We keep meeting model makers, jewellers and watch repairers who pinch tiny parts in their fingers while they file, glue or paint. I'd like us to make a palm-size vise for them, held in the hand or stood on the bench. It should take flat work up to 18 mm thick, round and odd-shaped pieces from 10 to 25 mm across, and stand a 2 to 3 mm stem upright. A file or brush has to get round the odd shapes, so hold those at least 10 mm clear of the vise's body. Painted and polished pieces must come out unmarked.

It's tightened with the fingers only, so count on a twist of about 0.2 N m. That should give at least 100 N on flat work and 50 N on odd shapes. It has to stay tight when you let go, and open by itself when you back it off, because the other hand is holding the work. Keep it within 65 mm long, 25 mm wide and 50 mm high, ready to use, and under 60 g, or people will put it down and go back to their fingers. It'll see sweaty hands and damp cloths and mustn't rust.

We'd sell about 4,000 a year. To hit the shop price I have in mind, parts and assembly need to stay under 12 euros. Any loose bits that can roll off a bench should be stock items, so that a customer can replace them without calling us. How you make it and who supplies it is up to you.

The designer's answer:

## What the grip has to do

There are three kinds of work: flat, odd-shaped and thin stems. Odd shapes set the hardest load, because they are held at least 10 mm above the body. Their clamping force tips the moving jaw as well as squeezing the work.

The input is 0.2 N m. The outputs are 100 N on flat work and 50 N on odd shapes. The grip must hold itself, yet the jaws must part without being pulled.

## Choosing the layout

| Question | Options | Choice and reason |
|---|---|---|
| Holding odd outlines | V-notched jaws; movable pins | Pins. A V suits round work but not an irregular outline, and its jaw stands in the file's way. |
| Guiding the jaw | Milled slide; one rod; two rods | Two rods. A slide for 18 mm of opening adds a long machined base. One rod carries all the tipping moment and lets the jaw swing until the screw touches its bore. |
| Driving the jaw | Screw fixed in the moving jaw, with the knob as nut; screw fixed in the knob, with the jaw as nut | Jaw as nut. A knob that runs along the screw must swallow 18 mm of travel plus about 5 mm of thread, so it grows to some 25 mm long. |
| Making the jaws | Die casting; machining from bar | Machining. At 4,000 a year a die is spread over few vises, and the bores would still need reaming and tapping. |

The knob turns the screw, which passes freely through the front jaw and draws in the rear jaw. Rods and screw emerge behind the rear jaw as it closes, so the overall length stays constant.

## Two rows of pins to cover the range

The pins are 3 mm dowels with soft caps 4.8 mm across. Each jaw has five holes: two inner ones 3.5 mm behind the gripping face and 5 mm off centre, and three outer ones 7.5 mm behind it, at the centre and 7.2 mm to each side.

With four pins, and linings that keep the jaws 2 mm apart, the inner holes take round work of 8.7 to 24 mm and the corner holes 17.5 to 33 mm. Neither set covers 10 to 25 mm alone. The centre hole allows a three-point grip.

A pin stands 8 mm deep in its hole. The cap swells to its full width 14.7 mm above the jaw, so work that reaches up to 4.7 mm below that line stays 10 mm clear.

## Linings, with a groove for stems

Bare anodised metal could mark the work, so each gripping face has a bonded polyurethane lining, 19.5 x 7.5 mm, above the spring's pocket. It is 1 mm thick; anything thicker would cut into the 18 mm of opening.

Each lining has a groove 1.5 mm wide, 0.5 mm deep and 5 mm long, open at the top. A stem rests on the groove's two edges. A 2 mm stem sinks in by 1 - √(1² - 0.75²) = 0.34 mm and a 3 mm stem by 0.20 mm, so the linings pinch them while still 1.3 and 2.6 mm apart. One lining thus serves both jaws, and the metal needs no groove.

## Force through the screw

An M5 x 0.8 thread has a lead angle of 3.3°. Its greased friction angle is about 8°, so it holds itself.

- **Screw pull:** with friction of 0.12 in the thread and 0.15 at the washer, 200 N mm / (0.44 + 0.50 mm) = about 210 N.
- **Flat work at the top edge:** this sits 12.3 mm above the screw. The rods guide the jaw over 9.2 mm at 20 mm of opening, so 210 / (1 + 2 × 0.12 × 12.3 / 9.2) = about 160 N.
- **Odd work at the widest part of the caps:** this sits 27 mm above the screw, and the same sum gives about 120 N.

## Why pins and rods are hardened

If one pin takes the 120 N near its tip, it bends at the jaw's top: 120 × 14.85 / 2.65 mm³ = about 670 MPa. Each 4 mm rod sees 120 × 27 / 2 / 6.28 mm³ = about 260 MPa. Annealed 304 yields near 210 MPa, so both are hardened 420 dowels, which yield at around 1,400 MPa.

## Fitting everything into the jaw

Each jaw is 20 x 24.6 x 10 mm.

- **Height:** in the front jaw, above the screw's axis, come 2.65 mm of clearance bore, 1.1 mm of metal and the 8.6 mm centre pin hole with its drill point.
- **Width:** from the axis outwards come half the 8.5 mm spring pocket, a 0.83 mm wall, the 4.05 mm rod bore and a 0.88 mm wall.
- **Thickness:** the rear jaw has a 4 mm pocket and 6 mm of thread.

The rods are bonded into the front jaw, which puts no hoop stress in those thin walls. One reamer size then gives the bond gap in one jaw and the running fit in the other.

Stock lengths suit the stack. Two jaws and 20 mm of opening need 40 mm of rod. With 9 mm in the knob, a 0.5 mm washer and a 4.7 mm nut, the screw needs 54.2 mm, so a 55 mm stud does.

The nut is bonded on the screw's free end and stops the jaw with the bare faces 20.8 mm apart. On a 50 mm stud without a nut, the jaw would run off at 26.5 mm and let go of the spring and the knob, which are made to order.

## Opening by itself

A spring round the screw pushes the jaws apart. It has 0.5 mm wire, a 7.5 mm outside diameter, ten active coils and 36 mm free length. Its rate is 70,000 × 0.5⁴ / (8 × 7³ × 10) = 0.16 N/mm. It gives 1.3 N at 20 mm opening and 4.1 N closed. The two pockets leave it 10 mm when the linings meet; twelve coils are solid at 6 mm.

## Pieces and processes

| Piece | Material | Process | What it asks of the shape |
|---|---|---|---|
| Front jaw, rear jaw | Aluminium 6061-T6, anodised | Sawn from bar, milled, drilled, reamed; rear also tapped | Cross bores in one set-up; shared hole positions; room for the coat |
| Knob | Aluminium 6061-T6, anodised | Turned, knurled, drilled, tapped, parted off, closed end faced | Bearing face cut in the same chucking as the thread; hole deeper than the thread |
| Spring | Stainless 301 | Coiled, stress relieved | Closed ends |
| 2 guide rods, 4 x 40 | Stainless 420 | Bought, ISO 8734 | One diameter throughout |
| Lead screw, M5 x 55 | Stainless 304 | Bought stud | One thread throughout |
| Nut, M5 | Stainless 304 | Bought, ISO 4032 | Screw long enough to carry it behind the opened jaw |
| 2 linings | Polyurethane rubber, ether-based, 90 Shore A | Die-cut from 0.5 mm adhesive-backed sheet, two layers each | Groove cut through the outer layer only |
| 4 pins, 3 x 24 | Stainless 420 | Bought, ISO 8734 | 3.05 mm drilled holes |
| 4 caps | Soft PVC | Bought, dip-moulded | 2.8 mm bore, held by its own stretch |
| Thrust washer | Nylon PA6 | Bought, 5.3 x 8 x 0.5 | Keeps the knob's aluminium off the jaw's |

## Order of assembly

1. Stick a lining on each jaw's gripping face. Bond the rods into the front jaw, flush on the knob side, with a rear jaw slid onto their free ends to keep them parallel while they cure.
2. Bond the screw into the knob.
3. Grease the thread and washer, put the washer on the screw, and pass the screw through the front jaw.
4. Add the spring and grease the rear jaw's bores. Draw the knob back 5 mm, since the screw would otherwise meet the jaw 1.5 mm before the rods do. Slide the jaw onto the rods and turn the knob to catch the thread.
5. Close the jaws, clean the grease off the screw's free end and bond the nut there, 0.8 mm behind the rods' ends.
6. Once it has cured, run the full travel, then fit pins and caps.

## Check against the brief

| Target | Verdict |
|---|---|
| Flat work to 18 mm | Met: 0 to 18.8 mm between the linings |
| Round and odd work, 10 to 25 mm | Met: round work 8.7 to 33 mm; 30.2 mm between opposite caps |
| Stems of 2 to 3 mm | Met: the linings' grooves take both sizes, and a 2 mm stem stands 2 - 0.34 = 1.66 mm proud of one |
| 10 mm clear of the body | Met for work reaching up to 14.7 - 10 = 4.7 mm below the caps' widest part. Deeper work, such as any ball of 10 to 25 mm, comes nearer; the buyer has to say whether it must clear too. A 25 mm ball would take pins and caps 12.5 - 4.7 = 7.8 mm longer, with the caps' tips at least 0.8 mm shorter to stay within 50 mm of height |
| 100 N flat, 50 N odd | Met when greased: about 160 and 120 N. Dry, flat work can fall below 100 N, so a trial with damp cloths must set how often to regrease |
| Unmarked work | To be tested in the caps and the linings. No bare metal grips the work: before the lining gives, flat work lies 1 mm off the jaw and a 2 mm stem 1 - 0.34 = 0.66 mm |
| Stays tight | The screw holds: 3.3° lead against about 8° friction. How much grip is lost as the caps and linings creep is to be tested |
| Opens by itself | To be tested; depends on grease. Odd work can jam the rear jaw, which needs longer bores |
| Stands on the bench | Met: on both jaws' flat undersides, with the knob 12.3 - 6 = 6.3 mm clear |
| 65 x 25 x 50 mm | Met: 61.5 x 20 x 43 mm |
| Under 60 g | Met: about 51 g, of which the jaws are 22 g |
| No rust | To be tested; the hardened 420 dowels are the likeliest to stain |
| Loose bits from stock | Met: only pins and caps come loose. The bonded nut keeps the rear jaw on, and with it the spring and the knob, which are made to order |
| Under 12 euros | Not costed; it needs quotes for the parts and a timed assembly. Stock rods, screw, nut, pins, caps and washer serve it, as do jaws without casting tools and with shared hole positions |

The weak spots, of which jamming, the lone pin and stems at full twist stay open:

- **Jamming:** with work at the widest part of the caps and the jaws fully open, the rear jaw locks on its rods if friction passes 8.4 / (2 × 27) = 0.16. A push on the loosened knob frees it, but the other hand is holding the work. The rear jaw must get longer bores, with rods and screw to match: 3 mm more lifts the limit to 11.4 / (2 × 27) = 0.21 and keeps the vise within 65 mm.
- **Cleaning:** the nut keeps the rear jaw on, so filings have to be brushed out between the open jaws.
- **A lone pin:** twice the rated torque near its tip brings it close to yield. The 0.98 mm wall behind the outer holes also needs a test in this case.
- **Crowded caps:** caps in a corner hole and the inner hole next to it press on each other by 0.2 mm.
- **Pin play:** it is 0.03 to 0.04 mm, and up to 0.10 mm if the drill cuts oversize.
- **Shallow throat:** flat work meets the spring 8.5 mm below the jaws' top.
- **Stems at full twist:** 160 N on a 2 mm stem held over 5 mm is 160 / (2 × 5) = 16 MPa. Whether the lining still keeps it off the metal needs a test.

design.py (build123d, millimetres) builds the pieces and their assembly, and ends with product, the parts list, where each made piece names the folder of its shop programs. Its other words: bodies: what moves as one, the first standing still; joins: how the copies of a body hold; joints: a tree, each at 0 in the pose drawn; stops: copies that meet at the end of a range; followers: pushed along until they touch; springs: their two ends; order: each copy with the way it comes from, and how far; show: about six seconds of the product at work; comes_out: pulls right out; yearly: how many are made in a year; spec: the ratings, loads, sizes and flows of such a product.

FILE: design.py
"""Mini peg vise. The screw lies along x; the front jaw's gripping face is x = 0."""
from math import cos, pi, radians, sin, tan

from build123d import *


# Jaws
JAW_T, JAW_W, JAW_H = 10, 20, 24.6
AXIS_Z = JAW_H / 2
EDGE = 0.15  # edges and the mouths of holes are broken
GAP = 7.5
LINING_T, LINING_W, LINING_H = 1, 19.5, 7.5  # soft, on each gripping face above the spring's pocket
GROOVE_W, GROOVE_DEPTH, GROOVE_L = 1.5, 0.5, 5  # in each lining; its edges hold a stem upright
POCKET_D = 8.5  # seat of the spring
POCKET_DEPTH = 4
BORE_D = 5.3  # ISO 273 fine clearance for the screw in the front jaw
ANODISE_UM = 10  # the jaws' holes are anodised too, and leave room for it

# Pin holes: the distance behind the gripping face, and the place across the jaw
OUTER_ROW, OUTER_Y = 7.5, 7.2
INNER_ROW, INNER_Y = 3.5, 5
PIN_HOLES = [(OUTER_ROW, -OUTER_Y), (INNER_ROW, -INNER_Y), (OUTER_ROW, 0), (INNER_ROW, INNER_Y), (OUTER_ROW, OUTER_Y)]
PIN_HOLE_D = 3.05  # slip fit for ISO 8734 dowels of 3 mm
PIN_HOLE_DEPTH, DRILL_POINT = 8, 140  # the pin stands on the drilled floor

# Guide rods, ISO 8734 dowels, one each side of the screw
ROD_Y, ROD_D, ROD_L = 7.1, 4, 40
ROD_CHAMFER, DOWEL_TAPER = 0.63, 15  # the standard's ends
ROD_BORE_D = ROD_D + 0.05  # a running fit in the rear jaw, and the gap for retaining compound in the front jaw

# Lead screw, a DIN 976 stud with a rolled ISO metric thread, M5 x 0.8 6g
THREAD_D, PITCH = 5, 0.8
TAP_DRILL_D = THREAD_D - PITCH
SCREW_L, SCREW_CHAMFER = 55, 0.6
STUD_L = 9  # screwed into the knob until it jams at the end of the full thread, and bonded

# Knob, and the thrust washer under its neck
KNOB_D, KNOB_L, KNOB_CHAMFER = 12, 15.5, 0.5
NECK_D, NECK_L = 9.5, 1.5
KNURL_TEETH, KNURL_HELIX, KNURL_DEPTH = 36, 30, 0.3  # a rolled diamond knurl, DIN 82 RGE
KNURL_ROOT, KNURL_FLANK = 0.12, 45  # the floor and the sides of a groove
KNURL_PITCH = pi * (KNOB_D - 2 * KNURL_DEPTH) / KNURL_TEETH / tan(radians(KNURL_HELIX))  # from diamond to diamond along the grip
KNOB_TAP_DEPTH, KNOB_HOLE_DEPTH = STUD_L + 1.5 * PITCH, STUD_L + 3.5 * PITCH  # the tap's lead, and room for chips
WASHER_D, WASHER_T = 8, 0.5
KNOB_X = JAW_T + WASHER_T

# Nut, ISO 4032, bonded on the screw's free end; it keeps the rear jaw on
NUT_AF, NUT_H = 8, 4.7
NUT_X = KNOB_X + STUD_L - SCREW_L

# Spring
SPRING_D, WIRE_D = 7.5, 0.5
SPRING_FREE, SPRING_COILS = 36, 10
SPRING_FITTED = GAP + 2 * POCKET_DEPTH

# Pins, ISO 8734 dowels, and their dip-moulded vinyl caps
PIN_D = 3
PIN_L, PIN_CHAMFER = 24, 0.5
PIN_END_D = PIN_D - 2 * PIN_CHAMFER * tan(radians(DOWEL_TAPER))
PIN_Z = JAW_H - PIN_HOLE_DEPTH - (PIN_HOLE_D - PIN_END_D) / 2 / tan(radians(DRILL_POINT / 2))
PEGS = [(x, y) for x in (OUTER_ROW, -GAP - OUTER_ROW) for y in (-OUTER_Y, OUTER_Y)]  # the pins stand in the corner holes
CAP_D, CAP_MOUTH_D, CAP_L = 4.8, 4.3, 16  # as fitted
CAP_TIP_R, CAP_TIP_ANGLE, CAP_LIP_R = 1.5, 45, 0.6
CAP_Z = JAW_H + 2.4
CAP_BORE_D = PIN_D - 0.2  # as sold; the pin stretches it
CAP_BORE_L = PIN_Z + PIN_L - CAP_Z

BASE = (Align.CENTER, Align.CENTER, Align.MIN)
GRIP_FACE = Plane.YZ.shift_origin((0, 0, AXIS_Z))


def point(d):
    """The length of a drill's point."""
    return d / 2 / tan(radians(DRILL_POINT / 2))


def jaw(screw_hole_d):
    """The block that both jaws share: the gripping face is x = 0, the body lies toward +x."""
    with BuildPart() as part:
        with BuildSketch(GRIP_FACE) as outline:
            Rectangle(JAW_W, JAW_H)
            chamfer(outline.vertices(), EDGE)
            Circle(screw_hole_d / 2, mode=Mode.SUBTRACT)
            with GridLocations(2 * ROD_Y, 0, 2, 1):
                Circle(ROD_BORE_D / 2, mode=Mode.SUBTRACT)
        extrude(amount=JAW_T)
        with BuildSketch(GRIP_FACE):
            Circle(POCKET_D / 2)
        extrude(amount=POCKET_DEPTH, mode=Mode.SUBTRACT)
        ends = part.faces().filter_by(Axis.X).sort_by(Axis.X)
        chamfer(ends[0].edges() + ends[1].inner_wires().edges() + ends[-1].edges(), EDGE)
        with Locations([(x, y, JAW_H) for x, y in PIN_HOLES]):
            CounterSinkHole(PIN_HOLE_D / 2, PIN_HOLE_D / 2 + EDGE, PIN_HOLE_DEPTH, 90)
            with Locations(Location((0, 0, -PIN_HOLE_DEPTH), (180, 0, 0))):
                Cone(PIN_HOLE_D / 2, 0, point(PIN_HOLE_D), align=BASE, mode=Mode.SUBTRACT)
    return part.part


def make_front_jaw():
    return jaw(BORE_D)


def make_rear_jaw():
    """Its centre hole is the lead screw's nut."""
    return jaw(THREAD_D)


def make_lining():
    """The bonded side is x = 0, the lining lies toward -x; its top edge is z = 0."""
    with BuildPart() as part:
        Box(LINING_T, LINING_W, LINING_H, align=(Align.MAX, Align.CENTER, Align.MAX))
        with Locations((-LINING_T, 0, 0)):
            Box(GROOVE_DEPTH, GROOVE_W, GROOVE_L, align=(Align.MIN, Align.CENTER, Align.MAX), mode=Mode.SUBTRACT)
    return part.part


def dowel(d, length, lead):
    with BuildPart() as part:
        Cylinder(d / 2, length, align=BASE)
        side = part.faces().filter_by(GeomType.CYLINDER)[0]
        chamfer(part.edges().filter_by(GeomType.CIRCLE), lead, angle=DOWEL_TAPER, reference=side)
    return part.part


def make_guide_rod():
    return dowel(ROD_D, ROD_L, ROD_CHAMFER)


def make_pin():
    return dowel(PIN_D, PIN_L, PIN_CHAMFER)


def make_lead_screw():
    """The end in the knob is z = 0; the screw points to -z."""
    with BuildPart() as part:
        with BuildSketch():
            Circle(THREAD_D / 2)
        extrude(amount=-SCREW_L)
        chamfer(part.edges().filter_by(GeomType.CIRCLE), SCREW_CHAMFER)
    return part.part


def make_nut():
    with BuildPart() as part:
        with BuildSketch():
            RegularPolygon(NUT_AF / 2, 6, major_radius=False)
            Circle(THREAD_D / 2, mode=Mode.SUBTRACT)
        extrude(amount=NUT_H)
    return part.part


def diamond():
    """One tooth of the knurl. It points along +x, and its foot is sunk a little into the core."""
    sunk, helix = 0.04, radians(KNURL_HELIX)
    along = KNURL_PITCH / 2 - (KNURL_ROOT / 2 - sunk * tan(radians(KNURL_FLANK))) / sin(helix)
    across = along * tan(helix)
    with BuildPart() as tooth:
        with BuildSketch(Plane.YZ.offset(KNOB_D / 2 - KNURL_DEPTH - sunk)):
            Polygon((across, 0), (0, along), (-across, 0), (0, -along), align=None)
        extrude(amount=KNURL_DEPTH + sunk, taper=KNURL_FLANK)
    return tooth.part


def make_knob():
    """The neck's face, z = 0, bears on the thrust washer."""
    grip_l, rim, tooth = KNOB_L - NECK_L, KNOB_D / 2 - KNOB_CHAMFER, diamond()
    rows = [Location((0, 0, NECK_L + n * KNURL_PITCH / 2), n * 180 / KNURL_TEETH) for n in range(round(2 * grip_l / KNURL_PITCH) + 1)]
    with BuildPart() as part:
        Cylinder(NECK_D / 2, NECK_L, align=BASE)
        with BuildSketch(Plane.XY.offset(NECK_L)):  # the core; the round floors of the knurl's grooves are drawn as flats
            RegularPolygon(KNOB_D / 2 - KNURL_DEPTH, KNURL_TEETH, rotation=90 / KNURL_TEETH)
        extrude(amount=grip_l)
        Cylinder(THREAD_D / 2, KNOB_TAP_DEPTH, align=BASE, mode=Mode.SUBTRACT)
        Cylinder(TAP_DRILL_D / 2, KNOB_HOLE_DEPTH, align=BASE, mode=Mode.SUBTRACT)
        with Locations((0, 0, KNOB_HOLE_DEPTH)):
            Cone(TAP_DRILL_D / 2, 0, point(TAP_DRILL_D), align=BASE, mode=Mode.SUBTRACT)
        with Locations(rows), PolarLocations(0, KNURL_TEETH):
            add(tooth)
        with BuildSketch(Plane.XZ):  # the chamfers at both ends of the grip run through the teeth
            Polygon((0, 0), (rim, 0), (rim, NECK_L), (rim + grip_l / 2, NECK_L + grip_l / 2), (rim, KNOB_L), (0, KNOB_L), align=None)
        revolve(mode=Mode.INTERSECT)
    return part.part


def make_thrust_washer():
    """Keeps the knob's aluminium from rubbing on the jaw's."""
    with BuildPart() as part:
        Cylinder(WASHER_D / 2, WASHER_T, align=BASE)
        Hole(BORE_D / 2)
    return part.part


def make_spring():
    with BuildPart() as part:
        Cylinder(SPRING_D / 2, SPRING_FITTED, align=BASE)
        Hole(SPRING_D / 2 - WIRE_D)
    return part.part


def make_cap():
    """A sleeve that swells from its mouth, z = 0, to a pointed dome of two arcs."""
    slope = radians(CAP_TIP_ANGLE)
    flank_r = (CAP_D / 2 - CAP_TIP_R * cos(slope)) / (1 - cos(slope))
    shoulder = (CAP_D / 2, CAP_L - CAP_TIP_R - (flank_r - CAP_TIP_R) * sin(slope))
    with BuildPart() as part:
        with BuildSketch(Plane.XZ):
            with BuildLine():
                flank = JernArc(shoulder, (0, 1), flank_r, CAP_TIP_ANGLE)
                TangentArc(flank @ 1, (0, CAP_L), tangent=flank % 1)
                Polyline((0, CAP_L), (0, 0), (CAP_MOUTH_D / 2, 0))
                TangentArc(shoulder, (CAP_MOUTH_D / 2, 0), tangent=(0, -1))
            make_face()
        revolve()
        fillet(part.faces().sort_by(Axis.Z)[0].edges(), CAP_LIP_R)
        Cylinder(CAP_BORE_D / 2, CAP_BORE_L, align=BASE, mode=Mode.SUBTRACT)
    return part.part


if __name__ == "__main__":
    rod, pin, cap, lining = make_guide_rod(), make_pin(), make_cap(), make_lining()
    assembly = Compound(children=[
        Location((0, 0, 0)) * make_front_jaw(),  # Front jaw-1
        Location((-GAP, 0, 0), (0, 0, 180)) * make_rear_jaw(),  # Rear jaw-1
        *[Location((x, 0, JAW_H - EDGE), (0, 0, turn)) * lining for x, turn in ((0, 0), (-GAP, 180))],  # Lining
        *[Location((JAW_T, y, AXIS_Z), (0, -90, 0)) * rod for y in (-ROD_Y, ROD_Y)],  # Guide rod
        Location((KNOB_X + STUD_L, 0, AXIS_Z), (0, 90, 0)) * make_lead_screw(),  # Lead screw-1
        Location((NUT_X, 0, AXIS_Z), (0, 90, 0)) * make_nut(),  # Nut-1
        Location((KNOB_X, 0, AXIS_Z), (0, 90, 0)) * make_knob(),  # Knob-1
        Location((JAW_T, 0, AXIS_Z), (0, 90, 0)) * make_thrust_washer(),  # Thrust washer-1
        Location((POCKET_DEPTH, 0, AXIS_Z), (0, -90, 0)) * make_spring(),  # Spring-1
        *[Location((x, y, PIN_Z)) * pin for x, y in PEGS],  # Pin
        *[Location((x, y, CAP_Z)) * cap for x, y in PEGS],  # Cap
    ])

# Openings are measured between the bare faces
CLOSED = 2 * LINING_T  # the opening at which the linings meet
STOP = -NUT_X - NUT_H - JAW_T  # and that at which the rear jaw meets the nut
OPENING = ROD_L - 2 * JAW_T  # the widest opening with the rods fully engaged
TURN = 360 / PITCH  # degrees of the knob for a millimetre
PEG_JAWS = [("frame", "Front jaw-1", 1)] * 2 + [("slider", "Rear jaw-1", -1)] * 2  # what each pin stands in, and the way that the work pushes it
product = {
    "name": "Mini peg vise",
    "yearly": 4000,
    "pieces": {
        "Front jaw": {"folder": "front_jaw", "material": "aluminium 6061-T6", "finish": "#b8bac6 anodised aluminium"},
        "Rear jaw": {"folder": "rear_jaw", "material": "aluminium 6061-T6", "finish": "#b8bac6 anodised aluminium",
                     "threads": [{"male": False, "d": THREAD_D, "pitch": PITCH, "from": [POCKET_DEPTH, 0, AXIS_Z], "to": [JAW_T, 0, AXIS_Z]}]},
        "Guide rod": {"bought": f"hardened dowel pin ISO 8734 C1 {ROD_D} m6 x {ROD_L}", "material": "stainless steel 420", "finish": "stainless steel"},
        "Lining": {"folder": "lining", "material": "polyurethane rubber", "finish": "#3c3d44 plastic"},
        "Lead screw": {"bought": f"ROD M{THREAD_D}x{SCREW_L}", "material": "stainless steel 304", "finish": "stainless steel"},
        "Nut": {"bought": f"hexagon nut ISO 4032 M{THREAD_D}", "material": "stainless steel 304", "finish": "stainless steel",
                "threads": [{"male": False, "d": THREAD_D, "pitch": PITCH, "from": [0, 0, 0], "to": [0, 0, NUT_H]}]},
        "Knob": {"folder": "knob", "material": "aluminium 6061-T6", "finish": "#e2485f anodised aluminium",
                 "threads": [{"male": False, "d": THREAD_D, "pitch": PITCH, "from": [0, 0, 0], "to": [0, 0, KNOB_TAP_DEPTH]}]},
        "Thrust washer": {"bought": f"nylon shim washer {BORE_D} x {WASHER_D} x {WASHER_T}", "material": "PA6", "finish": "black plastic"},
        "Spring": {"folder": "spring", "material": "stainless spring steel 301", "finish": "stainless steel"},
        "Pin": {"bought": f"hardened dowel pin ISO 8734 C1 {PIN_D} m6 x {PIN_L}", "material": "stainless steel 420", "finish": "stainless steel"},
        "Cap": {"bought": f"dip-moulded vinyl end cap for {PIN_D} mm rod, {CAP_L} long", "material": "soft PVC", "finish": "#3c3d44 plastic"},
    },
    "bodies": {
        "frame": ["Front jaw-1", "Lining-1", "Guide rod-1", "Guide rod-2", "Thrust washer-1", "Spring-1"],
        "screw": ["Lead screw-1", "Knob-1", "Nut-1"],
        "slider": ["Rear jaw-1", "Lining-2"],
        **{f"peg {n}": [f"Pin-{n}", f"Cap-{n}"] for n in (1, 2, 3, 4)},
    },
    "joins": [
        *[[f"Guide rod-{n}", "Front jaw-1", "glue"] for n in (1, 2)],  # retaining compound, with activator
        ["Lead screw-1", "Knob-1", "glue"],  # high-strength thread adhesive, with activator
        ["Nut-1", "Lead screw-1", "glue"],  # the same, on a thread cleaned of grease
        ["Lining-1", "Front jaw-1", "glue"],  # the sheet's own adhesive
        ["Lining-2", "Rear jaw-1", "glue"],
        *[[f"Cap-{n}", f"Pin-{n}", "press"] for n in (1, 2, 3, 4)],  # held by its own stretch
    ],
    "joints": [
        {"name": "jaw", "type": "slide", "on": "frame", "moves": "slider", "at": [-GAP, 0, AXIS_Z], "axis": [1, 0, 0], "range": [GAP - STOP, GAP - CLOSED]},
        {"name": "knob", "type": "screw", "on": "slider", "moves": "screw", "at": [-GAP - JAW_T, 0, AXIS_Z], "axis": [-1, 0, 0], "pitch": PITCH, "range": [(GAP - STOP) * TURN, (GAP - CLOSED) * TURN]},
        # A pin lifts out; it also turns in its hole and goes into any of the others
        *[{"name": f"lift {n}", "type": "slide", "on": body, "moves": f"peg {n}", "at": [x, y, JAW_H], "axis": [0, 0, 1], "range": [0, JAW_H - PIN_Z], "comes_out": True}
          for n, ((x, y), (body, _, _)) in enumerate(zip(PEGS, PEG_JAWS), 1)],
    ],
    # The spring pushes the rear jaw away until the screw has drawn the knob onto its washer
    "followers": [{"joint": "jaw", "between": ["Knob-1", "Thrust washer-1"], "toward": -1}],
    "stops": [{"joint": "jaw", "at": GAP - CLOSED, "between": ["Lining-2", "Lining-1"]},
              {"joint": "knob", "at": (GAP - STOP) * TURN, "between": ["Nut-1", "Rear jaw-1"]},
              *[{"joint": f"lift {n}", "at": 0, "between": [f"Pin-{n}", block]} for n, (_, block, _) in enumerate(PEG_JAWS, 1)]],
    "springs": [{"copy": "Spring-1", "from": ["frame", [POCKET_DEPTH, 0, AXIS_Z]], "to": ["slider", [-GAP - POCKET_DEPTH, 0, AXIS_Z]]}],
    "order": [
        {"put": ["Front jaw-1"]},
        {"put": ["Lining-1"], "from": [-1, 0, 0], "travel": 5},
        {"put": ["Guide rod-1", "Guide rod-2"], "from": [1, 0, 0], "travel": 45},  # set flush; a rear jaw on their free ends keeps them parallel while they cure
        {"group": "spindle", "steps": [
            {"put": ["Lead screw-1"]},
            {"put": ["Knob-1"], "from": [1, 0, 0], "travel": 12},
            {"put": ["Thrust washer-1"], "from": [-1, 0, 0], "travel": 50}]},
        {"put": ["@spindle"], "from": [1, 0, 0], "travel": 50},  # with PTFE grease on the thread and on both faces of the washer
        {"put": ["Spring-1"], "from": [-1, 0, 0], "travel": 45},
        {"group": "carriage", "steps": [
            {"put": ["Rear jaw-1"]},
            {"put": ["Lining-2"], "from": [1, 0, 0], "travel": 5}]},
        {"put": ["@carriage"], "from": [-1, 0, 0], "travel": 35},  # slid onto the rods with the same grease in its bores and the knob drawn back 5 mm, then drawn in by turning the knob
        {"put": ["Nut-1"], "from": [-1, 0, 0], "travel": 10},
        {"put": [f"Pin-{n}" for n in (1, 2, 3, 4)], "from": [0, 0, 1], "travel": 10},
        {"put": [f"Cap-{n}" for n in (1, 2, 3, 4)], "from": [0, 0, 1], "travel": 20},
    ],
    "show": [{"move": {"knob": (GAP - CLOSED) * TURN}, "seconds": 1.5}, {"move": {"knob": (GAP - OPENING) * TURN}, "seconds": 3}, {"move": {"knob": 0}, "seconds": 2}],
    "spec": {
        "size": [SCREW_L - STUD_L + KNOB_L, JAW_W, CAP_Z + CAP_L], "grams": 51,
        "work": [{"drive": "knob", "by": "finger", "out": "jaw", "travel": OPENING - CLOSED, "newtons": 100}],
        "loads": [{"joint": "knob", "newton_metres": 0.2},
                  *[{"on": f"Pin-{n}", "newtons": 50, "way": [way, 0, 0], "at": [x, y, CAP_Z + CAP_L / 2]}
                    for n, ((x, y), (_, _, way)) in enumerate(zip(PEGS, PEG_JAWS), 1)]],
    },
}
